**Background**
Spraying contractors and larger farms need to treat wet, steep or tall crops where a tractor can't go. A farm-machinery brand wants a folding six-rotor drone that sprays crops from a tank. Its dealers sell it ready to fly. Users carry it in a van, refill it at the field edge all day, and send it back if it arrives bent or leaks.

**Goals**
- Carry 20 litres (20 kg) of spray.
- Hover for 0.16 h at 42.6 kg, drawing 5.5 kW.
- Deliver at least 4 L/min at up to 3 bar, over a swath of at least 4 m from 2 m above the crop. Parts of the swath can be shut off at field edges.
- Fold and open without tools. No arm may come free in flight.
- Let one person change the battery and lift out the empty tank without tools.
- Follow planned rows, keep its height above the crop and notice obstacles on every side.

**Constraints**
- Take-off mass with a full tank: at most 55 kg.
- Open, with rotors turning: within a square of 2.8 m.
- Folded: at most 1,300 x 800 x 850 mm.
- Supply: 51.8 V, to suit the dealers' chargers.
- It works outdoors, in rain and in its own mist of farm chemicals.
- Volume: 10,000 a year.
- Factory cost: about $5,000 with battery. Dealers must be able to replace damaged parts.

The designer's answer:

**What six rotors must lift**

I count 30.7 kg for the machine with its battery, so it takes off at 50.7 kg. Each rotor then hovers at 50.7 x 9.81 / 6 = 83 N. For gusts and climbing I plan on a peak of about 132 N, an estimate still to be tested.

That peak sizes the arms. A side motor stands 661 mm beyond its folding joint, so the joint carries 132 x 0.66 = 87 N m. At the body wall the moment is 93 N m.

**Rotor discs inside 2.8 m**

Bigger discs hover on less power, so I use most of the square. Propellers of 838 mm, with neighbouring shafts 880 mm apart, leave about 40 mm between discs. The hexagon isn't regular: four side arms sweep 18 degrees, and one arm each goes to nose and tail. Arms from a common centre would be longer and would cross the space that tank and battery need.

In hover at 42.6 kg each rotor gives 70 N. Ideal power for that disc is about 505 W, or 3.0 kW for six. The 5.5 kW allowed asks for 55% overall efficiency, which is reasonable for a direct drive.

**Arms that pass each other**

Side arms hinged to drop would put their motors below ground: the joints are 493 mm up and the arms 661 mm long. Folded upward they would stand over 1,150 mm high, against 850 allowed. So they swing along the body, by 112 degrees.

The joints on one side are only some 425 mm apart, so front and rear arms must cross. With upright pins they would collide. I lean each pin 9 degrees along the arm and 4 across it: front arms go aft and down, rear arms forward and up. TPU hooks hold them there. The nose and tail arms then fold sideways, outside the stowed side pods, on necks 75 mm long.

**A joint that mustn't open in flight**

Each joint has an 8 mm pin in two flanged bushes about 47 mm apart. If the pin alone took the 87 N m, each bush would see 1.8 kN, or about 35 MPa. Two set screws form the flight stop and take up play. A sprung latch hooks 3 mm over a nib, and a thumb screw blocks it until it is backed off four turns.

Roots, necks, knuckles and latches are die-cast A380. Milling them from solid would spend the cost aim on chips at 60,000 joints a year. Casting asks for draft and even walls; lug faces, holes and tube sockets are machined afterwards.

The tubes are bought carbon, 35 mm outside and 32 inside. Where a side tube leaves its knuckle it carries 76 N m, which is 60 MPa. Aluminium of the same section would weigh about 0.5 kg more over six arms.

**A body for the cost aim**

Bonded carbon plates would make a lighter body, but with hand work in each one. I mould a ribbed tub in PA6-GF30 instead, with 6 mm aluminium plates behind the arm roots. Each root's screw rows are 40 mm apart, so 93 N m pulls about 1.2 kN on each upper or lower M5 screw. Two moulded braces, bonded in after wiring, close the tub into a box.

**Motors and blades**

Each motor drives its rotor directly. At 75 rpm/V, 5 N m takes 39 A. I estimate 5 N m at peak thrust, so hovering at 50.7 kg takes about 5 x 83 / 132 = 3.1 N m. The motor is rated at 5 and peaks at 7. Thrust passes from the shaft's circlip into the lower of two 6901 bearings.

The blades pivot 30 mm from the shaft and fold together. They are moulded in PA6-GF30, again for cost, with a thick oval shank at the eye. Stamped hub plates with reamed holes carry their pull.

The speed controller sits in the die-cast pod under each motor, against a cooling face. Two power leads and a command cable then run through each arm, and an aerial lead through the two rear side arms.

**Tank, battery and spray**

A tank of the same plan, slung wholly under the floor, would reach within 100 mm of the ground and take the radar's place. So a blown HDPE tank drops through the body, its centre 13 mm from the machine's, and balance changes little as it empties. The battery slides in behind it. Each has a thumb catch.

Four diaphragm pumps hang on rubber mounts under the nose. Each gives 1.5 L/min at 3 bar. That is 7.5 W of hydraulic power, or 0.024 N m at 3,000 rpm, against 0.05 rated. Bars 243 mm below the side arms carry two nozzles each, and heads at nose and tail four each. Eight section valves shut them in pairs. With the bars and the trailing head open, twelve size 01 tips pass about 4.6 L/min.

**Seeing all round**

One radar turns under the body, where two plates tie the four leg struts together. Slip rings would wear, so two coils pass power to the head and two rod antennas pass data. Its motor is rated at 0.02 N m and drives only bearings and air drag. The four legs stand in its view: each, 22 mm wide and some 330 mm off, shades about 4 degrees. Obstacles must be noticed on every side, so a way to cover those gaps has to be worked out before release. A bought altimeter, a camera and two RTK antennas do the rest.

**Leads and hoses**

Six arms at 46 A each, the motors' 2,400 W, draw 276 A through a 300 A battery socket. The controllers must hold them to that, since 7 N m takes about 55 A in each motor. Two distribution boards each fuse three arms. Leads have slack wound inside the arms for the folds. Hoses of 8 mm run under the side arms in rubber clips.

**Building and mending it**

Arm roots and landing gear go on the tub first, then pumps and boards. Arms arrive from the bench closed and soldered. After the radar is on, the body is wired, the braces are bonded in and the covers fitted. Tank, battery and blades come last. The body's boards come out through lidded windows in the braces; an arm comes off at its pin once its leads and hoses are freed.

**Check against the brief**

- 20 litres: to be tested. I estimate 20.4 litres to the brim.
- Take-off mass: to be weighed. My sum of the parts, wires and hoses gives 30.7 kg, and the spray adds 20 kg. At 50.7 kg, 4.3 kg is left for thicker blade roots, longer skids and my errors.
- Hover: to be tested. 5.5 kW for 0.16 h uses 880 Wh. An 18 Ah pack holds 932 Wh, a thin reserve, and run empty, the machine falls. So it needs 880 / 0.8 = 1,100 Wh. The 22 Ah pack holds 1,140 Wh, and the controller lands the machine on the last fifth.
- Supply: met, 51.8 V.
- Flow: 4.6 L/min by calculation; to be tested, as is the swath. Shut-off by sections is met.
- Open size: met, about 2.5 x 2.3 m.
- Folded size: met, about 1,125 x 720 x 765 mm. The front spray bars then clear the skids by only 4 mm.
- Folding without tools: met. Arms staying locked: to be tested under load.
- Battery and tank changed by hand: met for one person, as the battery weighs 7.8 kg and the empty tank less; the tank's hose and gauge lead are unplugged first.
- Rows and height: to be tested. Obstacles: to be tested once the radar's gaps behind the legs are covered. The 22 Ah pack stands 45 mm taller than an 18 Ah one and would hide more sky from the RTK antennas beside it, so they stand on 45 mm masts.
- Rain and chemicals: to be tested. The body drains and its boards are lacquered, but it is meant to be splash-proof, not sealed.
- Volume: met by the choice of processes; moulded, cast, blown and stamped parts suit 10,000 a year.
- Cost: not costed. A priced list of parts and labour must be set against the $5,000 before release. Moulded body and blades and cast joints serve that aim.
- Repair: met for the body's boards; to be tested for four arms; missed for the rear side arms, whose aerial leads end at the radio under a brace. The braces are bonded over the body's wiring, so replacing that is hard. The RTK antennas' leads end at that radio too. All four leads need sealed couplings in the wet channels between the braces, where a dealer can reach them. Their places among the other leads there have to be worked out. Would the buyer take the wired tub as one spare?

The blade roots worry me most: I estimate 80% of their fatigue limit at 10 m/s of air speed and 104% at 15 m/s, a miss. They need an endurance test. A shed blade can kill, so the roots must be thickened until a fatigue sum for 15 m/s at the 55 kg limit leaves a sound margin; that adds mass. The warp of tub and covers is unproven and must be worked out before their moulds are cut, and the tank's wall should be gauged on first articles. With only the front arms folded, the machine tips at about 10 degrees, a miss. On steep ground it could fall on its user, so skids that reach further aft must be worked out, clear of the folded spray bars.

**Open points**

These changes aren't in the model below yet:

- Thicker blade roots, longer skids, a way to cover the radar's gaps behind the legs, and couplings in the four aerial and RTK leads: no release without them.

design.py (build123d, millimetres) builds the pieces and their assembly, and ends with product, the parts list, where each made piece names the folder of its shop programs. Its other words: bodies: what moves as one, the first standing still; joins: how the copies of a body hold; joints: a tree, each at 0 in the pose drawn; stops: copies that meet at the end of a range; followers: pushed along until they touch; springs: their two ends; order: each copy with the way it comes from, and how far; show: about six seconds of the product at work; yearly: how many are made in a year; spec: the ratings, loads, sizes and flows of such a product; drives: what moves each axis; tools: tool points with their payload; balances: it walks, flies, swims or balances; harnesses: wires and cables with their ends, holds and runs, cut to length. Part 1 of 5:

FILE: design.py
"""Folding six-rotor crop sprayer, 20 litres. The nose points to -y."""

import math
from collections import namedtuple

from build123d import *


X, Y, Z = Vector(1, 0, 0), Vector(0, 1, 0), Vector(0, 0, 1)
ORIGIN = (0, 0, 0)
BOTH = (1, -1)
CLEAR = {2: 2.4, 3: 3.4, 4: 4.5, 5: 5.5}  # clearance drills
PITCH = {2: 0.4, 3: 0.5, 4: 0.7, 5: 0.8, 6: 1, 10: 1.5}
STOCK = 0.5  # left on castings for machining

# Frame
FLOOR_Z, FLOOR, WALL_TOP, FRAME_TOP, RIM_Z = 452, 3, 533, 535, 552
DECK_Z = FLOOR_Z + FLOOR
FRAME_HALF, FRAME_END, FRAME_NOSE, FRAME_SHOULDER = 185.5, 370, 70, 332  # length
FRAME_WALL, WALL_LEAN, BAY_WALL, RIB = 4.4, 0.7, 3.8, 3.6
RIB_Y, RIB_LOW = (188, 261), 484  # cross ribs on both sides of each arm root
TANK_Y, TANK_BAY = -13, (258, 250)  # 3 mm a side for the blown tank's scatter
BATTERY_Y, BATTERY_BAY = 192.4, (198, 153.2)
BATTERY_KEY, BATTERY_KEY_TOP = (50, BATTERY_Y - BATTERY_BAY[1] / 2), 545  # this rib stops a reversed pack above the contacts
BOARD_Z = 464
DRAFT, BRACE, BRACE_DEPTH, BOND = 0.55, 3, 8, 0.8  # a gap-filling adhesive is injected round each brace
WINDOW_ROOM, COLLAR, BRACE_GATE = 3, 3, (27, 284)
BACKING, BACKING_HOLE, KEY_HOLE, LEAD_HOLE = (60, 52, 6), 30, 6, 14

# Covers
COVER_WALL, COVER_Z, COVER_KNEE, COVER_TOP, COVER_CHAMFER = 2.2, 444, 537, 550, 11
COVER_HALF, COVER_END = FRAME_HALF + COVER_WALL + 0.1, FRAME_END + COVER_WALL + 0.1
COVER_SCREW_Z, COVER_SCREW_X, COVER_SCREW_Y = 463, 59, 160
SPINE_TOP = 556
CHIN_Z, CHIN_HALF, CHIN_BACK, CHIN_FRONT = 345, 127, -143, -326
CHIN_SCREWS = [(s * x, y) for s in BOTH for x, y in ((133, -209), (98, -332))]
CHIN_EAR = 2.5
WALL_HOLE, GROMMET_D, GROMMET_WALL, COVER_HOLE = 25, 14, 3.9, 12.5
DRAINS, DRAIN_D = [(s * x, y) for s in BOTH for x, y in ((156, 40), (70, 150), (115, 245))], 7  # every bay between the ribs drains
VALVED_DRAINS = [(s * 100, y) for s in BOTH for y in (330, -226, -280)]  # in the boards' bays
RTK_AT, RTK_MAST, GAUGE_HOLE = [(s * 152, 152) for s in BOTH], 45, (118, 128)  # the masts lift the antennas beside the tall battery
CATCH_Y, CATCH_HEIGHT, CATCH_WIDTH, CATCH_FOOT, CATCH_PLAY = 273, 65, 36, 4, 0.4
TANK_CATCH_Y, TANK_CATCH_WIDTH, TANK_NOSE, TANK_NOSE_TOP = -142, 70, (32, 14), 595  # a round nose on the tank, so wide and so proud, snaps through the catch
CATCH_SCREWS, TANK_CATCH_SCREWS, TANK_CATCH_PLAY = [(s * 10, 10) for s in BOTH], [(s * 26, 10) for s in BOTH], 0.1

# Arms
ARM_Z, ARM_FOOT, SWEEP = 493, (170, 225), 18
END_Z, END_RISE = 500, 13
SIDE_REACH, END_REACH = 701, 374  # frame wall to the middle of the pod
ROOT_LENGTH, NECK_LENGTH = 40, 75  # the end pods swing round outside the stowed side pods
TUBE_D, TUBE_BORE, TUBE_START, TUBE_SHORT_OF_POD = 35, 32, 15, 70
SIDE_FOLD, END_FOLD = 112, 90  # side arms along the body, end arms square across it
# Folded blades point back along their arm, turned so far toward its trailing side
BLADE_FOLD, BLADES_SWUNG = 92, {"nose": -102, "front right": 73, "rear right": -12, "tail": 0, "rear left": 4, "front left": 73}
BLADES_PARKED = {"front right": 251, "front left": 286}  # under the tail, once the rear arms are out of the way

# Folding joint
PIN_D, PIN_OFFSET, PIN_LEAN, PIN_ROLL = 8, 28, 9, 4
LUG_R, LUG_FLOOR, LUG_LENGTH = 10.5, 16.5, 25
ROOT_LUG, KNUCKLE_LUG = (28, 35), (19.9, 26.9)  # inner and outer faces
BUSH_D, FLANGE, FOOT, FOOT_HALF = 10, 5, 5, 30.5
ROOT_BOLTS = [(y * 22, z * 20) for y in BOTH for z in BOTH]
ROOT_D, KNUCKLE_D, KNUCKLE_LENGTH, SOCKET_D, CABLE_BORE = 37, 42, 85, 35.15, 29
KEY_X, KEY_SEAT, KEY_FIT = {1: 77, -1: 68}, 24, 4.1  # by hand; two key screws clock the tube and end flush with its bore
LUG_CORE, LUG_CORE_AT = (7, 4.4, 19), Plane((0, 5.5, -21), x_dir=Y, z_dir=X)  # cored where the lower lug meets the barrel
STOP_GAP, STOP_SCREWS = 0.4, [(-7, s * 26) for s in BOTH]  # two set screws are the flight stop, and set the latch's play to 0.1
LATCH_PIVOT, LATCH_WIDTH, LATCH_OPEN, NIB_X, NIB_BITE = (32, -27.5), 12, 6, -7, 3
SPRING_X, SPRING_SEAT, SPRING_FITTED, SPRING_FREE, SPRING_D, SPRING_WIRE = 62, -22, 13, 17, 8, 1  # the coil is drawn as a sleeve
LOCK_X, LOCK_LENGTH, LOCK_TURNS, HEEL_Y = 50, 20, 4, -23.4  # a thumb screw blocks the shut latch; its heel rests on the knuckle when the arm is folded
TONGUE_X, TONGUE_TOP, TONGUE_FACE, DETENT = 8, 53.5, 2.6, polar(24, 48)  # the knuckle's tongue; the detent is measured from the pin
STRIKER, PLUNGER_D, PLUNGER_Z, PLUNGER_LENGTH, BALL_D, BALL_TRAVEL = (8, 4.5, 5), 10, 3.3, 23, 6, 2
HOOK_RISE, HOOK_WIDTH, HOOK_FOOT, HOOK_SCREWS = 47, 18, 7, (-80, -58)
HOOK_D, HOOK_SEAT, HOOK_MOUTH, HOOK_CROWN = 56, 36, 30, 14
HOSE_D, CLIP_X, CLIP_WIDTH, CLIP_WALL, CLIP_EYE, CLIP_TAB = 8, (150, 290), 8, 2, polar(23, -40), 31

# Pods and motors
POD_D, POD_TOP_D, POD_TOP, POD_KNEE, POD_RIM, POD_DEPTH, POD_WALL, POD_PLATE = 110, 92, 24, 11, -9, 29, 2, 3
# The bowl under the pod narrows across the arm. Rows: height, half length, half width, fullness (2 is an ellipse)
BOWL_ROWS = [(-11, 53.9, 53.9, 2), (-17, 52.6, 46.5, 2.15), (-23, 51.2, 38.5, 2.45), (-27, 49.6, 32.3, 2.7), (-POD_DEPTH, 46.5, 28, 2.8)]
BOWL_ROOM = [(-11, 50.2, 50.2, 2), (-16, 49.4, 44.4, 2.12), (-21, 48.6, 37.9, 2.35), (-25, 47.4, 32.1, 2.57), (POD_WALL - POD_DEPTH, 45.4, 28.4, 2.7)]
BOWL_DRAFT, SCREW_WELL = 8, 7.5  # the end covers leave their mould along the stem
AIR_GAP = 3  # under the motor, which draws its air and drains there
SIDE_TILT, END_TILT = 3.5, -7  # of the motor against its arm, inward
SADDLE_LENGTH, SADDLE_D, SADDLE_CHIN, POD_KEY_X = 115, 41, -56, -84
STANDOFF, STANDOFF_STUD, STANDOFF_THREAD, POD_SEAT, POD_SEAL = 16, 6, 7, 3, (104, 1.5)
MOTOR_CIRCLE, MOTOR_TURN, LEAD_X, LEAD_TURN, LEAD_BOOT, BOOT_GRIP, LEAD_SEAL = 60, -11, 37, -38, (7, 17), 0.3, (12, 23, 3.5)
ESC_D, ESC_FLAT, BOARD = 98, 44, 1.6
ESC_Z = POD_RIM + STANDOFF + BOARD
ESC_INLETS, ESC_OUTLETS, ESC_WIRE_HOLE = [(-27, s * 6) for s in BOTH], [(39, y) for y in (10, 0, -10)], 3.4
ESC_SCREWS = [(x * 20, y * 36) for x in BOTH for y in BOTH]
WELL, PAD_ROOM, WELL_DRAIN_X = (30, 42), 0.8, -7  # the mount's cooling face
BUNG_LENGTH, BUNG_HOLE = 8, 10.5
LAMP_SCREWS, LAMP_Z, LAMP_LEAD = (-104, -80), -28, -65
OUTER_PORT, INNER_PORT, BREATHER_AT, POD_HOLE, POD_GROMMET = (36, 0), (-35, -9), (-35, 9), 6.5, 3  # for an aerial or the valves' leads
BEARING_BORE, BEARING_D, BEARING_W, BEARING_Z = 12, 24, 6, (1, 26.5)  # 6901
BEARING_SEAT, RADAR_BEARING_SEAT = BEARING_D - 0.01, 7.995  # bored to the fit M6
JOURNAL_FIT, BELL_FIT, PRELOAD_ROOM = -0.012, 0.03, 1  # g5 journals slide in the inner rings, which a wave spring preloads; the bell's seat is s5
STATOR_D, STATOR_BORE, STATOR_Z, STATOR_H, COIL_R, COIL_HEAD = 81, 32, 10, 22, 33, 2.5
BELL_D, YOKE_BORE, BELL_Z, BELL_SPIGOT, BELL_CROWN, HUB_Z, BASE_D, BASE_BOSS = 88, 85, 36.5, 4, 35.5, 47, 87, 6.5
BELL_VENTS, BASE_VENTS, BASE_VENT_R = (50, 90, 130, 230, 270, 310), (57, 87, 147, 177, 237, 267, 325), 35
SHAFT_HEAD, SHAFT_END, CLIP_GROOVE = 16, -2.5, 11.5
PIVOT_R, HUB_PLATE, HUB_WIDTH, HUB_CORNER, WASHER, BLADE_ROOT, BLADE_EYE, BLADE_BUSH = 30, 2, 32, 15, 0.5, 10, 32, 12
HUB_HOLE, WAVE_ROOM = PIN_D + 0.05, 1  # reamed holes, so that the plates carry the blades' pull; the washer springs from 0.5 to 1.6
BELL_RIB = 10  # under the hub plate; it carries the blades' flapping from the posts to the shaft
PROP_R, PROP_PITCH, CONING, TIP_CURL, BLADE_SWING = 419, 381, 4, 8, (-134, 135)
# Blade stations: radius, leading edge, trailing edge, thickness, share of the full pitch angle. The shank thickens into the eye
BLADE_ROWS = [(37, 14, -14, 6.2, 0), (50, 15, -18, 6.2, 0.025), (65, 15, -19, 5.4, 0.18), (85, 18, -29, 5.2, 0.53), (105, 21, -43, 5, 0.86),
              (125, 22, -48, 4.9, 1), (150, 22, -45, 4.8, 1), (200, 20, -38, 4.5, 1), (260, 17, -31, 4, 1), (320, 14, -24, 3.3, 1),
              (370, 10, -19, 2.7, 1), (400, 6, -17, 2.1, 1), (PROP_R, -2, -15, 1.6, 1)]
BLADE_EDGE, SHANK_BLEND = 1.0, 1.5
EYE_SPOKES, EYE_WEB, EYE_POCKET, EYE_POCKET_R = 16, 2.5, (4, 1.5), 12.5

# Spray bars
STEM_D, STEM_WALL, STEM_FROM_POD, BAR_DROP, HEAD_DROP = 18, 1, 178, 243, 160
BOOM_D, BOOM_BORE, BOOM_IN, BOOM_OUT, BOOM_HEAD = 16, 12, 108, 168, 60  # stem to nozzle
TEE_HALF, TEE_SEAT, TEE_FLOOR, TEE_TOP, TEE_PARTITION = 38, 26, 10, 32, 2
VALVE_X, VALVE_SEAT, VALVE_D, VALVE_H, BARB_TOP = 23, 22, 20, 32, 44
VALVE_THREAD, VALVE_PITCH, VALVE_STUB, VALVE_SOCKET = 10, 1, 8, (0, -13.5, 24)
BAR_VALVES, HEAD_VALVES, FORK_HALF = [-VALVE_X], [-VALVE_X, VALVE_X], 36  # each side of a head has a nozzle so far ahead, and one behind
NOZZLE_SEAT, FORK_SHOULDER, CLAMP_SEAT, FOOT_SEAT = 10, 12, 21, 28
FUNNEL_D, FUNNEL_H, FOOT_LENGTH = 48, 31, 51  # the nose and tail pods taper down into their stems
BAYONET = [(0, -23), (8.6, -23), (8.6, -20), (8, -20), (8, -14), (0, -14)]  # the nozzle cap's lugs are drawn as a bead
BAR_STEM, HEAD_STEM, BOOM_ENDS = BAR_DROP - CLAMP_SEAT - TEE_FLOOR, HEAD_DROP - FOOT_SEAT - TEE_FLOOR, TEE_SEAT + NOZZLE_SEAT
STEM_BOLT = 15  # one cross bolt, so far below the stem's top, frees a bar

# Landing gear
LEG_D, LEG_WALL, LEG_BEND, LEG_SEAT, LEG_BOLT, SOCKET_LENGTH = 22, 1.5, 44, 8, 34, 50
SKID_X, SKID_Y, SKID_Z, LEG_TOP = 229, 290, 19, (160, 184)  # with only the front arms folded it stands on level ground but tips at about 10 degrees: they must reach further aft
PAD_Y, PAD_LENGTH = 217, 34
SOCKET_BOLTS = [(-2, 22), (-2, -22), (-23, 0)]
STRUT_D, STRUT_WALL, STRUT_Z, STRUT_START, STRUT_SEAT, STRUT_DROP, STRUT_BEND = 12, 1, 218, 12, 14.5, 230, 30
STRUT_SCREW_R, STRUT_BOLT_R, PLUG_LENGTH = 23, 36, 32
STRUT_HOLES = [(CLEAR[3], STRUT_SCREW_R), (4.2, STRUT_BOLT_R)]
GUSSET, GUSSET_CORNER, GUSSET_HALF = 2, 5, [(32, -38), (32, -20), (12, -7), (12, 7), (32, 20), (32, 38)]  # two plates tie the four struts together
PLUG_D = STRUT_D - 2 * STRUT_WALL - 0.1
CLAMP_WALL, CLAMP_SLIT, CLAMP_EAR, BRANCH_WALL = 3, 2, 4, 2.75

# Tank
TANK_WALL, TANK_LENGTH, TANK_DRAFT, TANK_TOP, SUMP_Z = 3, 244, 1, 616, 262
TANK_OUTLINE = [(-30, SUMP_Z), (30, SUMP_Z), (60, 267), (82, 281), (123, 286), (126.3, DECK_Z), (122.8, RIM_Z), (156, RIM_Z), (152, TANK_TOP),
                (-176, TANK_TOP), (-180, RIM_Z), (-122.8, RIM_Z), (-126.3, DECK_Z), (-123, 286), (-82, 281), (-60, 267)]
NECK_AT, NECK_LEAN, NECK_D, NECK_PITCH = (-172, 652), 33, 84, 3
CAP_THREAD, NECK_THREAD, NECK_CUT, NECK_SKIRT, CAP_SKIRT, CAP_RELIEF, STRAINER_FLANGE = 87, 15.5, 24, 8, 14, 6, 2
CAP_CEILING, CAP_TOP, VENT_D, VENT_HOLES = 2.8, 5, 2, [(x, 0) for x in (-3.8, 0, 3.8)]  # the vent valve's stem between two air holes
GAUGE_X, GAUGE_Z, OUTLET_Z, PORT_D, OUTLET_BARB = 106, 638, 252, 20, (0, -30, -10)
PORT_STEM, PORT_SLEEVE, GROMMET_FLANGE, GROMMET_LIP = 16, 4.5, 1.5, 2.5  # the port seals press on the drilled holes, whatever the wall's thickness
BEAD_R, BEAD_DEPTH, BEAD_X, BEAD_Z, BELT_Z = 16, 2.8, (-78, -26, 26, 78), (360, 490), 525  # beads stiffen the tank's faces, and a raised belt centres it

# Pump set
PUMP_Y, PUMP_Z, PUMP_HEAD_X, PUMP_HEAD = (-280, -225), 400, 84, 50
PUMP_SCREWS_X, PUMP_OUTLET_Y = (24, 48), 13
PLATE_Y, PLATE_Z, PLATE, PLATE_SIZE = sum(PUMP_Y) / 2, 435, 2, (116, 128)
DAMPERS = [(x * 44, PLATE_Y + y * 55) for x in BOTH for y in BOTH]
PUMP_SCREWS = [(s * x, y) for s in BOTH for x in PUMP_SCREWS_X for y in PUMP_Y]
PLATE_HOLES, PLATE_WIRE_HOLE = [(x, y - PLATE_Y) for x, y in DAMPERS + PUMP_SCREWS], 22
MANIFOLD_Z, MANIFOLD_H, MANIFOLD_WALL, SPIGOT_D = 358, 12, 2, 12
PLUG_AT, PLUG_BOSS, PLUG_THREAD, PLATE_HOLE = (0, -278), 6, 10, 5  # the manifold's drain; wide holes let the pumps find their spigots
METER_Y, METER_INLET_Y, METER_BARB_Z, HOSE_Z, ELBOW_REACH = -186, -160, 356, 438, 16
SPIGOTS = [*((s * PUMP_HEAD_X, y) for y in PUMP_Y for s in BOTH), (0, METER_Y)]
PUMP_EAR_X, METER_SCREWS, SPIGOT_SHOULDER, OUTLET_STEM = 102, [(s * 16, -171) for s in BOTH], 5, (8, 13)
MANIFOLD_SCREWS = [(s * PUMP_EAR_X, y) for y in PUMP_Y for s in BOTH] + METER_SCREWS

# Electronics
POWER_BOARD, POWER_BOARD_Y = (124, 56), (-220, 326)
MAIN_TERMINALS, PRESS_PINS, PRESS_HOLE = [(s * 10, 2) for s in BOTH], [(2.54 * u, 2.54 * v) for u in range(-2, 3) for v in range(-2, 3)], 1.45  # press-fit M6 terminals
MODULE_BOARD, MODULE_X, MODULE_Y = (76, 60), 78, -297
BOARD_EDGE = 4.5  # screw holes from the edge
RADIO_Y, RADIO_HALF, RADIO_SCREW_X = -164, 42, 36
RADIO_SCREWS = [(s * RADIO_SCREW_X, RADIO_Y) for s in BOTH]
SOCKET_Y = 266
GEL_Z, GEL_MOUNT, SENSOR_PLATE, SENSOR_PLATE_SIZE, BOARD_SPACER = 461, 8, 2, (77, 61), 3  # the avionics float on gel, at half the rotors' hover speed
SOCKET_SCREWS = [(s * 22, SOCKET_Y) for s in BOTH]
CAMERA_Y, HEADLAMP_X, UNIT_SCREW_X, UNIT_HOLE = -349, 50, 10, 10
HEADLAMPS_AT, ALTIMETER_AT = [(s * HEADLAMP_X, CAMERA_Y) for s in BOTH], (-105, 292)
UNIT_LEADS = [(0, CAMERA_Y), *HEADLAMPS_AT, ALTIMETER_AT]
UNIT_SCREWS = [(x + s * UNIT_SCREW_X, y) for x, y in UNIT_LEADS for s in BOTH]
TIE_MOUNT, BOARD_CORNER = 4, 3
VOLTS, ARM_AMPS, ARM_PEAK_AMPS, SPRAY_AMPS, AVIONICS_AMPS = 51.8, 39, 46, 2.5, 0.25  # at 75 rpm/V the rated 5 N m takes 39 A
HUB_PINS = ["CAN_H", "CAN_L", "GND", *(f"PWM{n}" for n in range(1, 7)), "BMS_TX", "BMS_RX", "HEIGHT"]
HUB_LINK_PINS = HUB_PINS[:3] + HUB_PINS[6:]  # a hub keeps three pulse lines for its arms and passes the rest on
COMMAND_PINS = ["CAN_H", "CAN_L", "SCREEN", "PWM"]
VALVE_PINS, VALVE_AMPS = ["+12V_V", "VALVE1", "+12V_V", "VALVE2"], 0.17
LINK_PINS, RADAR_PINS = ["+12V_B", "GND", "BUS_H", "BUS_L"], ["+12V", "GND", "BUS_H", "BUS_L"]
RADIO_PINS = ["+12V_A", "GND", "LINK_TX", "LINK_RX", "RTK_TX", "RTK_RX"]
PUMP_PINS, HEADLAMP_PINS = [net for n in range(1, 5) for net in (f"FEED{n}", f"PUMP{n}")], ["FEED5", "LAMPS"] * 2
FLOW_PINS, GAUGE_PINS = ["+12V", "GND", "FLOW"], ["+12V", "GND", "LEVEL"]
ANTENNA_PINS = ["+3V3", "GND", "IF_I", "IF_Q", "TUNE", "DIV"]
PROCESSOR_PINS = [*ANTENNA_PINS, "SCK", "MOSI", "MISO", "CSN", "CE"]
LANE_X, LANE_Y = (141, 163), (85, -5, -95)  # tie mounts in the side channels
HOSE_TURNS = [(126, 226, 70), (60, 320, -30)]  # x, y and heading of the last mounts before the rear and tail arms
HOSE_X, HOSE_Y = (138, 153), (-85, 25)  # and under the floor
WIRE_HOLES = [(0, -290), (140, -236)]  # through the floor: pump leads, radar lead

# Radar
RADAR_Z, RADOME_D, RADOME_H, RADOME_WALL, RADAR_FLANGE_D, RADAR_FLANGE = 202, 67, 89, 3.2, 78, 3  # the wall is half a wave thick at 24 GHz
RADOME_SCREW_R, PEDESTAL_SCREW_R, RADAR_SOCKET_X, RADAR_SEAT = 36, 21, 21, RADAR_Z - STRUT_Z + STRUT_D / 2 + GUSSET
PEDESTAL_D, PEDESTAL_H, RADAR_NECK_D, HOUSING_Z, HOUSING_D, HOUSING_TOP = 56, 11, 17, 19, 30, 42
RADAR_BOARD_Z, RADAR_BOARD_D, THIN_BOARD = 3, 51, 1
RADAR_BEARING_Z, BRIDGE_Z, BRIDGE, BRIDGE_WIDTH, BRIDGE_EAR = (42, 52.5), 58, 2, 20, 13
PANEL_X, PANEL_Z, PANEL_SIZE, PANEL, PANEL_RIM = 18, 49, (35, 70), 1.5, 2.3
PANEL_PORT = 28
PANEL_SCREWS = [(u * 12, v * 30) for u in BOTH for v in BOTH]
BRIDGE_SCREW_X, EAR_SCREW_Y, EAR_SCREW_Z, BRIDGE_SPACER, BRIDGE_HOLE = 8, 5, 9, 4, 5.1
EAR_SCREWS = [(s * EAR_SCREW_Y, BRIDGE_Z + EAR_SCREW_Z - PANEL_Z) for s in BOTH]
RADAR_SHAFT, RADAR_SHAFT_BORE, RADAR_STATOR_Z, COIL_Z = (31, 59.5), 3.2, 48, 24
PEDESTAL_SEAT, RADOME_FLANGE, RADAR_LEAD_X, RADAR_SENSOR_R, BRIDGE_BOARD = 7.7, 2.4, 9, 11, (28, 38)
RADAR_LEADS, LEAD_BUSH_D = [(RADAR_LEAD_X, 0), (-RADAR_SENSOR_R, 0)], 3.5


# ---------------------------------------------------------------- places

def tan(degrees):
    return math.tan(math.radians(degrees))


def bearing(x, y):
    return math.degrees(math.atan2(y, x))


def ring_of(r, count, start=0):
    return [polar(r, start + 360 * k / count) for k in range(count)]


def level(points, z):
    return [(x, y, z) for x, y in points]


def corners(size, edge=BOARD_EDGE):
    return [(u * (size[0] / 2 - edge), v * (size[1] / 2 - edge)) for u in BOTH for v in BOTH]


def spot(place, x=0, y=0, z=0):
    return (place * Pos(x, y, z)).position


def way(place, direction):
    return spot(place, *direction) - spot(place)


def facing(point, direction):
    return Location(Plane(point, z_dir=direction))


def on(places, *steps):
    """Every step taken from every place."""
    return [place * step for place in places for step in steps]


def upright(points, z):
    return [Pos(x, y, z) for x, y in points]


def hanging(points, z):
    return [Pos(x, y, z) * OVER for x, y in points]


OVER = Rot(180, 0, 0)
SPLIT = Rot(0, -PIN_LEAN, 0)  # the stop faces and the pin of a right-hand joint
STRIKER_AT = SPLIT * Pos(0, PIN_OFFSET, 0) * Pos(*DETENT, 0)
STOWED = SPLIT * Pos(0, PIN_OFFSET, 0) * Rot(0, 0, END_FOLD)  # the pin's axes as they turn with a folded end arm
PLUNGER_AT = STOWED * Pos(*DETENT, PLUNGER_Z)
Arm = namedtuple("Arm", "name side hand sense angle wall line joint pin pod motor hub")


def lay_arm(name, azimuth, side, hand, flipped, sense, angle):
    """hand: 1 for right-hand castings; flipped: they lie upside down; sense: 1 anticlockwise from above; angle: of the blades."""
    out = Vector(*polar(1, azimuth))
    if side:
        foot = (math.copysign(ARM_FOOT[0], out.X), math.copysign(ARM_FOOT[1], out.Y), ARM_Z)
    else:
        foot = out * (FRAME_END - (END_Z - ARM_Z) * tan(WALL_LEAN)) + Z * END_Z
    start = Pos(foot) * Rot(0, 0, azimuth)
    roll = Rot(180 * flipped - hand * PIN_ROLL * side, 0, 0)
    line = start * Rot(0, -(WALL_LEAN if side else END_RISE), 0)
    pod = line * Pos(SIDE_REACH if side else END_REACH, 0, 0)
    line = line * Pos(ROOT_LENGTH if side else NECK_LENGTH, 0, 0)
    pin = line * roll * Pos(0, PIN_OFFSET, 0) * Rot(0, -hand * PIN_LEAN, 0)
    motor = pod * motor_seat(SIDE_TILT if side else END_TILT)
    return Arm(name, side, hand, sense, angle - azimuth, start * Rot(0, -WALL_LEAN, 0) * roll, line, line * roll, pin, pod, motor, motor * Rot(0, 0, angle - azimuth))


def motor_seat(tilt):
    return Pos(0, 0, POD_TOP) * Rot(0, -tilt, 0)


def pin_side(arm):
    return math.copysign(1, spot(arm.line.inverse() * arm.pin).Y)


def hook_place(arm):
    """Where the stowed tube passes a hook's height above the cover or below the floor."""
    stowed = arm.pin * Rot(0, 0, SIDE_FOLD) * arm.pin.inverse() * arm.line
    start, along = spot(stowed), way(stowed, X)
    up = math.copysign(1, along.Z)
    z = (COVER_TOP if up > 0 else FLOOR_Z) + up * HOOK_RISE
    return Location(Plane(start + along * ((z - start.Z) / along.Z), x_dir=X * math.copysign(1, start.X), z_dir=Z * up))


# Three rotors turn each way: the four side rotors alternate and steer it in yaw, and the tail's turns against the nose's.
ARMS = [lay_arm("nose", -90, False, -1, False, -1, -48), lay_arm("front right", -SWEEP, True, 1, False, -1, -63),
        lay_arm("rear right", SWEEP, True, 1, True, 1, 48), lay_arm("tail", 90, False, 1, True, 1, 90),
        lay_arm("rear left", 180 - SWEEP, True, -1, False, -1, 277), lay_arm("front left", 180 + SWEEP, True, -1, True, 1, 226)]
NOSE, FRONT_RIGHT, REAR_RIGHT, TAIL, REAR_LEFT, FRONT_LEFT = ARMS
SIDE_ARMS, END_ARMS = [a for a in ARMS if a.side], [NOSE, TAIL]
HUBS = [a.hub for a in ARMS]
ROOT_HOLES = on([a.wall for a in ARMS], *(facing((0, y, z), X) for y, z in ROOT_BOLTS))
BACKING_THREADS = on(upright(ROOT_BOLTS, 0), Rot(WALL_LEAN + DRAFT, 0, 0))
PIVOTS = on(HUBS, *(Rot(0, 0, turn) * Pos(PIVOT_R, 0, HUB_Z + HUB_PLATE) for turn in (0, 180)))
MOTOR_SCREWS, MOUNT_SCREWS = (ring_of(MOTOR_CIRCLE / 2, 4, start) for start in (MOTOR_TURN - LEAD_TURN, MOTOR_TURN))
LAMP_POSTS = [(x, 0, LAMP_Z) for x in LAMP_SCREWS]
MOUNT_THREADS = [(level(ESC_SCREWS, ESC_Z), 5.5), (LAMP_POSTS, 6.5)]  # M3, each with its depth
LEAD_WAY = Rot(0, 0, LEAD_TURN)
LOW_HOOKS, HIGH_HOOKS = [hook_place(a) for a in (FRONT_RIGHT, FRONT_LEFT)], [hook_place(a) for a in (REAR_RIGHT, REAR_LEFT)]
HOOK_HOLES = [Pos(x, 0, -HOOK_RISE) for x in HOOK_SCREWS]
COVER_SINK = (ARM_Z - COVER_SCREW_Z) * tan(WALL_LEAN)
COVER_HOLES = [facing((*point, COVER_SCREW_Z), out + Z * tan(WALL_LEAN)) for end in (-1, 1) for s in BOTH
               for point, out in (((s * (FRAME_HALF + COVER_SINK), end * COVER_SCREW_Y), X * s), ((s * COVER_SCREW_X, end * (FRAME_END + COVER_SINK)), Y * end))]

STEM_CLAMPS = [a.pod * Pos(-STEM_FROM_POD, 0, 0) for a in SIDE_ARMS]
FUNNEL = Pos(0, 0, -POD_DEPTH) * Rot(0, -END_TILT, 0)  # the stem hangs in line with the downwash
STEM_FEET = [a.pod * FUNNEL for a in END_ARMS]
BARS = on(STEM_CLAMPS, Pos(0, 0, -BAR_DROP))
HEADS = on(STEM_FEET, Pos(0, 0, -HEAD_DROP) * Rot(0, 0, 90))
BACK = Rot(0, 0, 180)
NOZZLES = on(BARS, Pos(BOOM_OUT, 0, 0), BACK * Pos(BOOM_IN, 0, 0))
FORK_NOZZLES = [Pos(BOOM_HEAD, s * FORK_HALF, 0) * Rot(0, 0, s * 90) for s in BOTH]

SPREAD = Vector(SKID_X, SKID_Y) - Vector(LEG_TOP)
SPLAY = bearing(FLOOR_Z - SKID_Z, SPREAD.length)
LEG_FLANGES = [Pos(u * LEG_TOP[0], v * LEG_TOP[1], FLOOR_Z) * Rot(0, 0, bearing(u * SPREAD.X, v * SPREAD.Y)) for u, v in ((1, -1), (1, 1), (-1, 1), (-1, -1))]
LEGS = on(LEG_FLANGES, Rot(0, -SPLAY, 0))
LEG_HOLES = on(LEG_FLANGES, *upright(SOCKET_BOLTS, 0))
KEY_HOLES = [tuple(spot(place))[:2] for place in LEG_HOLES + on(LOW_HOOKS, *HOOK_HOLES)] + UNIT_SCREWS
STRUT_ENDS = [spot(leg, z=-STRUT_DROP) for leg in LEGS]
DIAGONALS = [Rot(0, 0, bearing(point.X, point.Y)) for point in STRUT_ENDS]
STRUT_CLAMPS = [Location(Plane(point, x_dir=way(leg, -Z), z_dir=way(diagonal, Y).cross(way(leg, Z)))) for point, leg, diagonal in zip(STRUT_ENDS, LEGS, DIAGONALS)]

TANK = Pos(0, TANK_Y, 0)
FILLER = Pos(NECK_AT[0], 0, NECK_AT[1]) * Rot(0, -NECK_LEAN, 0)
PUMPS = [Pos(0, y, PUMP_Z) * Rot(0, 0, turn) for y, turn in ((PUMP_Y[0], 0), (PUMP_Y[1], 0), (PUMP_Y[1], 180), (PUMP_Y[0], 180))]
POWER_BOARDS = [Pos(0, y, BOARD_Z) for y in POWER_BOARD_Y]
AVIONICS, SPRAY_BOARD = Pos(-MODULE_X, MODULE_Y, GEL_Z), Pos(MODULE_X, MODULE_Y, BOARD_Z)
BOARD_HOLES = on(POWER_BOARDS, *upright(corners(POWER_BOARD), 0)) + on([SPRAY_BOARD], *upright(corners(MODULE_BOARD), 0))
GEL_SEATS = on([AVIONICS], *upright(corners(MODULE_BOARD), 0))
BATTERY_CATCH, TANK_CATCH = Pos(0, CATCH_Y, FRAME_TOP), Pos(0, TANK_CATCH_Y, FRAME_TOP) * BACK
CATCH_HOLES = on([BATTERY_CATCH], *upright(CATCH_SCREWS, 0)) + on([TANK_CATCH], *upright(TANK_CATCH_SCREWS, 0))
POWER_WINDOWS, MODULE_WINDOWS = [(0, y) for y in POWER_BOARD_Y], [(s * MODULE_X, MODULE_Y) for s in BOTH]
RADAR = Pos(0, 0, RADAR_Z) * OVER
PANELS = [RADAR * Rot(0, 0, turn) * Location(Plane.YZ.offset(PANEL_X)) * Pos(0, PANEL_Z, 0) for turn in (0, 180)]
RADOME_SCREWS, PEDESTAL_SCREWS = ring_of(RADOME_SCREW_R, 6, 30), ring_of(PEDESTAL_SCREW_R, 3, 60)
STRUT_SCREWS, STRUT_BOLTS = ([tuple(spot(d, r))[:2] for d in DIAGONALS] for r in (STRUT_SCREW_R, STRUT_BOLT_R))
GUSSET_HOLES = [(hole_d, tuple(spot(d, r))[:2]) for hole_d, r in STRUT_HOLES for d in DIAGONALS]


# ---------------------------------------------------------------- sketches and features

CUT = Mode.SUBTRACT
STANDING = (Align.CENTER, Align.CENTER, Align.MIN)


def at_z(z, x=0, y=0):
    return Plane((x, y, z), x_dir=X, z_dir=Z)


def outline(points, plane=Plane.XY, r=0):
    """A polygon; r rounds all corners, or lists a radius for each."""
    radii = r if isinstance(r, list) else [r] * len(points)
    with BuildSketch(plane, mode=Mode.PRIVATE) as sketch:
        with BuildLine():
            Polyline(*points, close=True)
        make_face()
        for point, radius in zip(points, radii):
            if radius:
                fillet(sketch.vertices().sort_by_distance((*point, 0))[0], radius)
    return sketch.sketch


def oblong(w, l, r, plane=Plane.XY):
    with BuildSketch(plane, mode=Mode.PRIVATE) as sketch:
        RectangleRounded(w, l, r) if r else Rectangle(w, l)
    return sketch.sketch


def disc(d, plane=Plane.XY):
    with BuildSketch(plane, mode=Mode.PRIVATE) as sketch:
        Circle(d / 2)
    return sketch.sketch


def inset(points, by):
    """An anticlockwise polygon with every side moved inward."""
    moved = []
    for before, here, after in zip(points[-1:] + points[:-1], points, points[1:] + points[:1]):
        a, b = (Z.cross((Vector(q) - Vector(p)).normalized()) for p, q in ((before, here), (here, after)))
        moved.append(tuple(Vector(here) + (a + b) * (by / (1 + a.dot(b))))[:2])
    return moved


def both_sides(half):
    """The right half of a polygon, listed anticlockwise, with its mirror image."""
    return half + [(-x, y) for x, y in half[::-1]]


def boss(points, d, h, along=Z, taper=0, mode=Mode.ADD):
    """A round boss at each point, d across at its foot."""
    with Locations(*(facing(point, along) for point in points)):
        if taper:
            Cone(d / 2, d / 2 - h * tan(taper), h, align=STANDING, mode=mode)
        else:
            Cylinder(d / 2, h, align=STANDING, mode=mode)


def bore(points, d, depth, along=Z, taper=0):
    boss(points, d, depth, along, taper, CUT)


def through(places, d, length):
    """A hole along z of each place, to both sides of it."""
    with Locations(*places):
        Cylinder(d / 2, length, mode=CUT)


def block(size, r, h, plane=Plane.XY, taper=0, mode=Mode.ADD):
    """A rounded block that narrows away from its plane."""
    lean = abs(h) * tan(taper)
    foot = oblong(*size, r, plane)
    if taper:
        loft([foot, oblong(size[0] - 2 * lean, size[1] - 2 * lean, r and max(r - lean, 0.3), plane.offset(h))], ruled=True, mode=mode)
    else:
        extrude(foot, h, dir=plane.z_dir, mode=mode)


def slab(profile, plane, width, angle, mode=Mode.ADD):
    """A profile drawn out to both sides of its plane, with draft away from it."""
    with BuildPart(mode=Mode.PRIVATE) as body:
        extrude(profile, width / 2, dir=plane.z_dir)
        draft(body.faces().filter_by(plane, reverse=True), plane, angle)
        mirror(about=plane)
    add(body.part, mode=mode)


def turned(points, place=Location(), r=0, mode=Mode.ADD):
    """(radius, height) points revolved about z of the place."""
    revolve(outline(points, Plane(place * Location(Plane.XZ)), r), Axis(spot(place), way(place, Z)), mode=mode)


def web(rows, place=Location(), mode=Mode.ADD):
    """A drafted wall through rows (y, x0, x1, z0, z1)."""
    loft([outline([(x0, z0), (x1, z0), (x1, z1), (x0, z1)], Plane(place * Location(Plane.XZ.offset(-y)))) for y, x0, x1, z0, z1 in rows], ruled=True, mode=mode)


def gate_flat(point, outward, lean=0.6):
    """A small flat on a round rim, where the gate is trimmed flush"""
    split(bisect_by=Plane(point, z_dir=outward + Z * tan(lean)), keep=Keep.BOTTOM)


def other_hand(part, about):
    with BuildPart() as piece:
        add(part.mirror(about))
    return piece.part


def make_tube(d, bore_d, length):
    with BuildPart() as piece:
        with BuildSketch():
            Circle(d / 2)
            Circle(bore_d / 2, mode=CUT)
        extrude(amount=length)
    return piece.part


# ---------------------------------------------------------------- body

def frame_plan(z, wall):
    """The frame's outline at height z, moved in by wall. The four slanted walls stand square to the side arms."""
    foot_x, foot_y = ARM_FOOT
    quarter = [(FRAME_HALF, foot_y - (FRAME_HALF - foot_x) / tan(SWEEP)), (foot_x - (FRAME_SHOULDER - foot_y) * tan(SWEEP), FRAME_SHOULDER), (FRAME_NOSE, FRAME_END)]
    return outline(inset(both_sides([(x, -y) for x, y in quarter[::-1]] + quarter), wall), at_z(z), 12 - wall)


def wall_inside(z):
    return FRAME_WALL + (DECK_Z - ARM_Z) * tan(WALL_LEAN) - (z - DECK_Z) * tan(DRAFT)


def make_frame(moulded=False):
    """A ribbed tub with bays for tank and battery."""
    height = RIM_Z - DECK_Z
    with BuildPart() as piece:
        loft([frame_plan(z, (z - ARM_Z) * tan(WALL_LEAN)) for z in (FLOOR_Z, WALL_TOP)], ruled=True)
        loft([frame_plan(z, wall_inside(z)) for z in (DECK_Z, FRAME_TOP + 1)], ruled=True, mode=CUT)
        for y in RIB_Y:
            end = ARM_FOOT[0] - (y - ARM_FOOT[1]) * tan(SWEEP) - 2.2
            profile = both_sides([(end, DECK_Z - 1), (end, FRAME_TOP - BRACE_DEPTH), (end - 6, FRAME_TOP - BRACE_DEPTH), (end - 30, RIB_LOW)])
            for s in BOTH:
                with BuildPart(mode=Mode.ADD):
                    extrude(outline(profile, Plane.XZ.offset(-s * y)), RIB, both=True)
                    block((2 * FRAME_HALF + 20, RIB), 0, height, at_z(DECK_Z - 1, 0, s * y), DRAFT, Mode.INTERSECT)
        block([side + 2 * BAY_WALL for side in TANK_BAY], 14 + BAY_WALL, height + 3, at_z(DECK_Z, 0, TANK_Y), DRAFT)
        rim = [(TANK_Y + y, RIM_Z + abs(y) * tan(TANK_DRAFT)) for y in (-150, 0, 150)]  # it follows the draft of the tank's shoulders
        extrude(outline([*rim, (TANK_Y, RIM_Z + 50)], Plane.YZ), FRAME_HALF, both=True, mode=CUT)
        block((BATTERY_BAY[0] + 2 * BAY_WALL, BATTERY_BAY[1] + 2 * BAY_WALL - 1), 0, height, at_z(DECK_Z, 0, BATTERY_Y + 0.5), DRAFT)
        block(TANK_BAY, 14, height + 8, at_z(FLOOR_Z - 1, 0, TANK_Y), -DRAFT, CUT)
        block(BATTERY_BAY, 2, height + 1, at_z(DECK_Z, 0, BATTERY_Y), -DRAFT, CUT)
        block((64, 14), 0, height + 1, at_z(DECK_Z, 0, BATTERY_Y + BATTERY_BAY[1] / 2), -1, CUT)  # way for the battery socket
        block((RIB + 0.4, 8), 0, BATTERY_KEY_TOP - DECK_Z, at_z(DECK_Z, BATTERY_KEY[0], BATTERY_KEY[1] + 2), DRAFT)
        boss([spot(p) for p in GEL_SEATS], 8, GEL_Z - DECK_Z, -Z, -1)
        bore([spot(p) for p in GEL_SEATS], 4, 6, -Z)
        posts = [spot(p) for p in BOARD_HOLES] + level(CHIN_SCREWS, BOARD_Z - 2)
        for post in posts:
            boss([post], 6.5, Vector(post).Z - DECK_Z, -Z, -1)
        bore([spot(p) for p in BOARD_HOLES], 2.3, 9.5, -Z)
        bore(level(CHIN_SCREWS, FLOOR_Z), 2.3, 11)
        through(LEG_HOLES + on(LOW_HOOKS, *HOOK_HOLES) + upright(DAMPERS + SOCKET_SCREWS, FLOOR_Z), CLEAR[4], 2 * FLOOR)
        through(upright(UNIT_SCREWS + RADIO_SCREWS, FLOOR_Z), CLEAR[3], 2 * FLOOR)
        through(upright(WIRE_HOLES, FLOOR_Z), GROMMET_D, 2 * FLOOR)
        through(upright(UNIT_LEADS, FLOOR_Z), UNIT_HOLE, 2 * FLOOR)
        through(upright(DRAINS + VALVED_DRAINS, FLOOR_Z), DRAIN_D, 2 * FLOOR)
        if not moulded:
            through(ROOT_HOLES, CLEAR[5], 12)
            through(on([a.wall for a in ARMS], facing(ORIGIN, X)), WALL_HOLE, 12)
            through(COVER_HOLES, 4, 12)
    return piece.part


def brace_body(end, wall):
    """A brace's skin between the frame's outer walls and its bays, or with a wall the hollow under it."""
    low, lean = FRAME_TOP - BRACE_DEPTH, -DRAFT if wall else DRAFT
    gap, grown = wall_inside(low) + BOND + wall, BAY_WALL - (low - DECK_Z) * tan(DRAFT) + BOND + wall
    with BuildPart() as skin:
        loft([frame_plan(z, gap - (z - low) * tan(lean)) for z in (low, FRAME_TOP - wall)], ruled=True)
        if not wall:
            loft([frame_plan(WALL_TOP, 0.9), frame_plan(FRAME_TOP, 0.8)], ruled=True)  # a lip lies on the wall
        block((3 * FRAME_HALF, 2 * (FRAME_END + wall)), 0, BRACE_DEPTH, at_z(low, 0, TANK_Y + end * (100 - FRAME_END)), lean, CUT)
        block([side + 2 * grown for side in TANK_BAY], 14 + grown, BRACE_DEPTH, at_z(low, 0, TANK_Y), lean, CUT)
        block([side + 2 * grown for side in BATTERY_BAY], wall, BRACE_DEPTH, at_z(low, 0, BATTERY_Y), lean, CUT)
    return skin.part


def collared_holes(end):
    """Key holes over the boards' bays; a collar keeps out the water on the brace."""
    return [(x, y) for x, y in KEY_HOLES if y * end > RIB_Y[0]]


def make_brace(end):
    """Bonded into the wired nose (end -1) or tail (end 1), it closes the tub to a box that carries the arms' moments. Boards are changed through its windows"""
    with BuildPart() as piece:
        add(brace_body(end, 0))
        add(brace_body(end, BRACE), mode=CUT)
        boss(level(collared_holes(end), FRAME_TOP), KEY_HOLE + 4, COLLAR, taper=2)
        boss([(BRACE_GATE[0], end * BRACE_GATE[1], FRAME_TOP)], 6.2, COLLAR, taper=2)
        for points, size in ((POWER_WINDOWS, POWER_BOARD), (MODULE_WINDOWS, MODULE_BOARD)):
            for x, y in points:
                block([side + WINDOW_ROOM for side in size], 6, -BRACE_DEPTH, at_z(FRAME_TOP, x, y), -1, CUT)
        for points, d in ((KEY_HOLES, KEY_HOLE), (RTK_AT + [GAUGE_HOLE], LEAD_HOLE), ([tuple(spot(place))[:2] for place in CATCH_HOLES], CLEAR[4])):
            bore(level(points, FRAME_TOP + COLLAR), d, BRACE_DEPTH + COLLAR, -Z, -1)
    return piece.part


def make_window_lid(board):
    """A rubber cap that snaps into a brace's window and keeps spray off the board below"""
    window = [side + WINDOW_ROOM for side in board]
    with BuildPart() as piece:
        block([side + 9 for side in window], 10.5, 1.5, taper=5)
        loft([oblong(window[0] + 2 * proud, window[1] + 2 * proud, 6 + proud, at_z(z)) for z, proud in ((0, 0.2), (-BRACE, 0.15), (-BRACE - 0.5, 0.6), (-BRACE - 3, -0.6))], ruled=True)
        block([side - 5 for side in window], 3.5, -BRACE - 3, taper=-3, mode=CUT)
    return piece.part


def make_sensor_plate():
    """Stiffens the avionics board, and with its mass tunes the gel mounts"""
    return make_board(SENSOR_PLATE_SIZE, corners(MODULE_BOARD), CLEAR[3], SENSOR_PLATE)


def make_backing():
    """Lies inside the frame's wall, which is drafted on both faces, and takes a root's screws"""
    with BuildPart() as piece:
        block(BACKING[:2], 0, BACKING[2])
        bore([ORIGIN], BACKING_HOLE, BACKING[2])
        through(BACKING_THREADS, 5, 3 * BACKING[2])
    return piece.part


def cover_body(end, wall):
    """The skin of the nose (end -1) or tail (end 1) cover, moved in by wall."""
    half = [(COVER_HALF, -40), (COVER_HALF, 300), (142, 354), (76, COVER_END)]
    plan = [(x * end, y * end) for x, y in both_sides(half)]
    lean = lambda z: (z - ARM_Z) * tan(WALL_LEAN)
    rows = [(COVER_Z - wall, lean(COVER_Z - wall) + wall), (COVER_KNEE - 0.4 * wall, lean(COVER_KNEE) + wall), (COVER_TOP - wall, COVER_CHAMFER + 0.45 * wall)]
    spine = [(x * end, y * end) for x, y in both_sides([(92, 170 if end < 0 else 286), (56, 350)])]
    with BuildPart() as skin:
        loft([outline(inset(plan, by), at_z(z), 24 - by) for z, by in rows], ruled=True)
        loft([outline(inset(spine, by), at_z(z - wall), 22 - by) for z, by in ((COVER_TOP - 1, 0.3 * wall), (SPINE_TOP, 10 + 0.3 * wall))], ruled=True)
    return skin.part


def cover_notches(end):
    """Ways for the three arms, and the waist where the frame shows."""
    with BuildPart() as notches:
        for y0, y1, top, slant in ((180, 288, 533, 5), (-60, 148, 516, 30)):
            points = [(y0 * end, COVER_Z - 1), (y1 * end, COVER_Z - 1), ((y1 - slant) * end, top), ((y0 + slant) * end, top)]
            extrude(outline(points, Plane.YZ, [0, 0, 6, 6]), COVER_HALF + 8, both=True)
        extrude(outline(both_sides([(52, COVER_Z - 1), (47, 535)]), Plane.XZ.offset(-end * FRAME_END), [0, 6, 6, 0]), 12, both=True)
    return notches.part


def make_cover(end, moulded=False):
    with BuildPart() as piece:
        add(cover_body(end, 0))
        add(cover_body(end, COVER_WALL), mode=CUT)
        split(bisect_by=Plane((0, end * 0.2, COVER_TOP), z_dir=(0, end, tan(1))))
        add(cover_notches(end), mode=CUT)
        for size, y, r in ((TANK_BAY, TANK_Y, 18), (BATTERY_BAY, BATTERY_Y, 2)):
            block((size[0] + 2 * BAY_WALL, size[1] + 2 * BAY_WALL), r, 30, at_z(FRAME_TOP, 0, y), mode=CUT)
        if end < 0:
            through(on(HIGH_HOOKS, *HOOK_HOLES), CLEAR[4], 8)
            block((TANK_CATCH_WIDTH + 4, 24), 2, 30, at_z(FRAME_TOP, 0, TANK_CATCH_Y), mode=CUT)
        else:
            through(upright(RTK_AT + [GAUGE_HOLE], COVER_TOP), COVER_HOLE, 8)
            block((CATCH_WIDTH + 4, 22), 2, 30, at_z(FRAME_TOP, 0, CATCH_Y), mode=CUT)
        if not moulded:
            through(COVER_HOLES, CLEAR[3], 10)
    return piece.part


def chin_body(wall):
    half = [(CHIN_HALF - 14, CHIN_FRONT), (CHIN_HALF, CHIN_FRONT + 22), (CHIN_HALF, CHIN_BACK)]
    rows = [(CHIN_Z + wall, 12 + 0.4 * wall), (CHIN_Z + 12 + 0.4 * wall, 3 + wall), (FLOOR_Z + wall, wall)]
    with BuildPart() as skin:
        loft([outline(inset(both_sides(half), by), at_z(z), 18 - by) for z, by in rows], ruled=True)
    return skin.part


def chin_notches():
    """Ways out for the delivery hoses"""
    with BuildPart() as notches:
        for s in BOTH:
            for x, y, size in ((CHIN_HALF, -239, (24, 28)), (CHIN_HALF - 3, -167, (36, 64)), (77, CHIN_FRONT, (20, 24))):
                block(size, 0, 30, at_z(FLOOR_Z - 26, s * x, y), -3)
    return notches.part

def make_chin():
    with BuildPart() as piece:
        add(chin_body(0))
        boss(level(CHIN_SCREWS, FLOOR_Z), 15, CHIN_EAR, -Z, 2)
        bore(level(CHIN_SCREWS, FLOOR_Z), CLEAR[3], CHIN_EAR, -Z)
        add(chin_body(COVER_WALL), mode=CUT)
        add(chin_notches(), mode=CUT)
        bore([(0, METER_INLET_Y - 4, CHIN_Z - 1)], 26, 14)
        bore([(*PLUG_AT, CHIN_Z)], 20, COVER_WALL)
        with Locations(*level([(x, -250) for x in range(-75, 76, 25)], CHIN_Z)):  # drain and cooling slots
            Box(4, 70, 10, mode=CUT)
    return piece.part


def make_hook():
    """A thick C of 64 Shore D whose flared lips snap over the stowed arm; its jaws are crowned, as the tube crosses them at a slant."""
    r, mouth, foot = HOOK_D / 2, HOOK_MOUTH / 2, HOOK_FOOT - HOOK_RISE
    crest = math.sqrt((HOOK_SEAT / 2) ** 2 - mouth ** 2)
    with BuildPart() as piece:
        with BuildSketch(Plane.XZ, mode=Mode.PRIVATE) as profile:
            Circle(r)
            Polygon((0, -r), (22, -r - 1), (25, -r + 2), (25, r - 2), (22, r + 1), (0, r), align=None)
            Polygon((-22, -2), (-52, foot), (-88, foot), (-88, -HOOK_RISE), (-44.5, -HOOK_RISE), (-18, -13), align=None)
            with Locations(polar(r - 2, 208)):
                Circle(2.5, mode=CUT)
        slab(profile.sketch, Plane.XZ, HOOK_WIDTH, 0.6)
        for opening in (disc(HOOK_SEAT, Plane.XZ), outline([(0, -mouth), (crest + 2, -mouth), (30, -mouth - 10), (30, mouth + 10), (crest + 2, mouth), (0, mouth)], Plane.XZ)):
            slab(opening, Plane.XZ, HOOK_WIDTH + 1, -HOOK_CROWN, CUT)
        with BuildSketch(Plane.XZ, mode=Mode.PRIVATE) as groove:  # cored from both faces
            SlotArc(CenterArc((0, 0), r - 4.4, 90, 180), 2.4)
            with Locations((8, r - 4.4), (8, 4.4 - r)):
                SlotCenterToCenter(16, 2.4)
            with Locations((12.5, r - 5.2), (12.5, 5.2 - r)):
                SlotCenterToCenter(4, 5)
        for s in BOTH:
            extrude(Pos(0, s * 3, 0) * groove.sketch, HOOK_WIDTH / 2, dir=Y * s, mode=CUT)
        through(HOOK_HOLES, CLEAR[4], 2 * HOOK_FOOT + 1)
    return piece.part


def make_catch():
    """A leaf on the tail brace whose barb snaps over the battery's ledge; its underside is undercut, so that a pull draws it in"""
    with BuildPart() as piece:
        profile = [(0, 0), (19, 0), (19, CATCH_FOOT), (2.6, CATCH_FOOT), (2, 79), (8.6, 87), (7, 88.3), (0, 80), (0, 75), (-3, CATCH_HEIGHT + 1.4), (-3, CATCH_HEIGHT), (0, CATCH_HEIGHT + 0.4)]
        slab(outline(profile, Plane.YZ, [3, 0, 0, 1.5] + [0] * 8), Plane.YZ, CATCH_WIDTH, 0.6)
        bore(level(CATCH_SCREWS, -1), CLEAR[4], 6)
    return piece.part


def tank_catch_window():
    top, low = TANK_NOSE_TOP + TANK_CATCH_PLAY - FRAME_TOP, CATCH_FOOT + 3
    with BuildPart() as window:
        block((TANK_NOSE[0] + 12, top - low), 12, 8, Plane((0, 0, (top + low) / 2), x_dir=X, z_dir=Y), -1)
    return window.part


def make_tank_catch():
    """A springy loop on the nose brace. The tank's nose pulls in line with its legs, so that a jolt can't open it"""
    with BuildPart() as piece:
        profile = [(0, 0), (19, 0), (19, CATCH_FOOT), (3.1, CATCH_FOOT), (2.7, 74), (11, 85), (9, 86.6), (0, 75)]
        slab(outline(profile, Plane.YZ, [3, 0, 0, 1.5, 0, 0, 0, 0]), Plane.YZ, TANK_CATCH_WIDTH, 0.55)
        add(tank_catch_window(), mode=CUT)
        bore(level(TANK_CATCH_SCREWS, -1), CLEAR[4], 6)
    return piece.part


# ---------------------------------------------------------------- tank and pump set

def bead(start, finish, r, mode):
    length = (finish - start).length
    turned([(0, -r), (r, -r), (r, length + r), (0, length + r)], Location(Plane(start, x_dir=(finish - start).cross(Y), z_dir=finish - start)), [0, r - 1, r - 1, 0], mode)


def tank_body(wall):
    radii, seam = [40, 40, 25, -20, 25, 600, -5, 20, 20, 20, 20, -5, 600, 25, -20, 25], Rot(0, 0, 45)
    with BuildPart() as skin:
        extrude(outline(inset(TANK_OUTLINE, wall), Plane.XZ, [abs(r - wall) for r in radii]), TANK_LENGTH / 2 - wall, both=True, taper=TANK_DRAFT)
        ends = skin.faces().filter_by(Plane.XZ)
        fillet([edge for face in ends for edge in face.edges()], 15 - wall)
        turned([(0, -74), (NECK_D / 2 - wall, -74), (NECK_D / 2 - wall, wall - NECK_CUT), (0, wall - NECK_CUT)], FILLER * seam)
        fillet(skin.edges(Select.NEW), 3.5 + wall)
        turned([(0, TANK_TOP - 20), (20 - wall, TANK_TOP - 20), (18 - wall, GAUGE_Z - wall), (0, GAUGE_Z - wall)], Pos(GAUGE_X, 0, 0) * seam, [0, 0, 6 - wall, 0])
        fillet(skin.edges(Select.NEW), 3 + wall)
        turned([(0, OUTLET_Z + wall), (18.5 - wall, OUTLET_Z + wall), (19.5 - wall, SUMP_Z + wall - 0.4), (27, SUMP_Z + wall + 0.9), (0, SUMP_Z + 20)],
               seam, [0, 6 - wall, 2.5 + wall, 0, 0])
        r, tip = TANK_NOSE[0] / 2 - wall, TANK_NOSE[1] - wall
        turned([(0, -10), (r + 0.3, -10), (r - 0.1, tip), (0, tip)], facing((0, -TANK_LENGTH / 2, TANK_NOSE_TOP - TANK_NOSE[0] / 2), -Y) * seam, [0, 0, 4 - wall, 0])
        fillet(skin.edges(Select.NEW), 1.5 + wall)
        for s in BOTH:
            outside, inside = (s * (TANK_LENGTH / 2 + side * (BEAD_R - BEAD_DEPTH)) for side in BOTH)
            for x in BEAD_X:
                bead(*(Vector(x, outside, z) for z in BEAD_Z), BEAD_R + wall, CUT)
            bead(*(Vector(x, inside, BELT_Z) for x in (BEAD_X[0], BEAD_X[-1])), BEAD_R - wall, Mode.ADD)
    return skin.part


def make_tank():
    with BuildPart() as piece:
        add(tank_body(0))
        add(tank_body(TANK_WALL), mode=CUT)
        through([Pos(GAUGE_X, 0, GAUGE_Z), Pos(0, 0, OUTLET_Z)], PORT_D, 10)
    return piece.part


def make_filler_neck(draft=0):
    """The tank's threaded neck is a ring of its own, spin-welded over the blown stub"""
    r, stub, shoulder, foot = CAP_THREAD / 2, NECK_D / 2, 3 - NECK_CUT, -NECK_CUT - NECK_SKIRT
    with BuildPart() as piece:
        turned([(39.6, 0), (r - 1, 0), (r, -1), (r + draft, shoulder), (stub + 3, shoulder), (stub + 3.15, foot), (stub + 0.1, foot), (stub, -NECK_CUT), (stub - TANK_WALL, -NECK_CUT)])
    return piece.part


def make_cap(moulded=False):
    """z = 0 is the neck's rim; the strainer's sealing flange lies between."""
    with BuildPart() as piece:
        turned([(0, -CAP_SKIRT), (46, -CAP_SKIRT), (45.5, CAP_TOP), (0, CAP_TOP)], r=[0, 0, 2, 0])
        boss(level(ring_of(46, 24), -CAP_SKIRT), 2.6, 17, taper=1)
        bore(level(VENT_HOLES, 0), VENT_D, CAP_TOP)
        turned([(0, 0), (39, 0), (38, CAP_CEILING), (0, CAP_CEILING)], mode=CUT)
        if moulded:
            minor = (CAP_THREAD - NECK_PITCH) / 2
            turned([(0, STRAINER_FLANGE), (minor - 0.2, STRAINER_FLANGE), (minor, -CAP_SKIRT), (0, -CAP_SKIRT)], mode=CUT)
        else:
            bore([(0, 0, -CAP_SKIRT)], CAP_THREAD, CAP_SKIRT)
            bore([(0, 0, STRAINER_FLANGE)], CAP_THREAD + 0.4, CAP_RELIEF, -Z)
    return piece.part


def make_pump_plate():
    with BuildPart() as piece:
        with BuildSketch():
            RectangleRounded(*PLATE_SIZE, 8)
            with Locations(*PLATE_HOLES):
                Circle(PLATE_HOLE / 2, mode=CUT)
            with Locations((0, WIRE_HOLES[0][1] - PLATE_Y)):
                Circle(PLATE_WIRE_HOLE / 2, mode=CUT)
        extrude(amount=PLATE)
    return piece.part


def manifold_plan(z, by):
    half = [(PUMP_HEAD_X + 13, PUMP_Y[0] - 13), (PUMP_HEAD_X + 13, PUMP_Y[1] + 13), (12, METER_Y + 13)]
    return outline(inset(both_sides(half), by), at_z(z), 11 - by)


def make_manifold(moulded=False):
    """A flat suction gallery with a plug to drain and flush it; its lid is welded on."""
    with BuildPart() as piece:
        loft([manifold_plan(0, 0.3), manifold_plan(MANIFOLD_H, 0)], ruled=True)
        loft([manifold_plan(MANIFOLD_WALL, MANIFOLD_WALL + 0.25), manifold_plan(MANIFOLD_H, MANIFOLD_WALL)], ruled=True, mode=CUT)
        boss([(x, PLATE_Y, MANIFOLD_WALL) for x in (-60, -20, 20, 60)], 3.5, MANIFOLD_H - MANIFOLD_WALL, taper=1)
        boss([(*PLUG_AT, 0)], 17, PLUG_BOSS, -Z, 1)
        if moulded:
            bore([(*PLUG_AT, MANIFOLD_WALL)], 8.3, PLUG_BOSS, -Z, 1)
        else:
            through([Pos(*PLUG_AT, 0)], PLUG_THREAD, 2 * PLUG_BOSS)
    return piece.part


def make_manifold_lid():
    with BuildPart() as piece:
        loft([manifold_plan(0, 0), manifold_plan(MANIFOLD_WALL, 0.03)], ruled=True)
        loft([manifold_plan(0, MANIFOLD_WALL + 0.15), manifold_plan(-1.5, MANIFOLD_WALL + 0.3)], ruled=True)  # locating tongue
        loft([manifold_plan(0, MANIFOLD_WALL + 1.6), manifold_plan(-1.5, MANIFOLD_WALL + 1.5)], ruled=True, mode=CUT)
        for x, y in SPIGOTS:
            turned([(0, 1), (7.9, 1), (7.8, SPIGOT_SHOULDER), (SPIGOT_D / 2, SPIGOT_SHOULDER), (SPIGOT_D / 2 - 0.07, 12.2), (5.5, 13), (0, 13)], Pos(x, y, 0))
        boss(level(MANIFOLD_SCREWS, 0), 13, MANIFOLD_WALL, taper=1)
        boss(level(MANIFOLD_SCREWS, 0), 7.6, SPIGOT_SHOULDER, taper=1)
        bore(level(MANIFOLD_SCREWS, SPIGOT_SHOULDER), CLEAR[3], SPIGOT_SHOULDER, -Z, -1)
        bore(level(SPIGOTS, 0), 8.6, 13, taper=1)
    return piece.part


# ---------------------------------------------------------------- landing gear and spray bars

def skid_path():
    corner = [Vector(SKID_X, s * SKID_Y, SKID_Z) for s in (-1, 1)]
    return [spot(LEGS[0], z=-LEG_SEAT), *corner, spot(LEGS[1], z=-LEG_SEAT)]


def bent_tube(path, d, wall, radius):
    with BuildLine(mode=Mode.PRIVATE) as centre:
        FilletPolyline(*path, radius=radius)
    with BuildSketch(Plane(path[0], z_dir=path[1] - path[0]), mode=Mode.PRIVATE) as section:
        Circle(d / 2)
        Circle(d / 2 - wall, mode=CUT)
    sweep(section.sketch, centre.wire())


def make_skid():
    with BuildPart() as piece:
        bent_tube(skid_path(), LEG_D, LEG_WALL, LEG_BEND)
        through(on(LEGS[:2], facing((0, 0, -LEG_BOLT), Y)), 4.2, 30)
    return piece.part
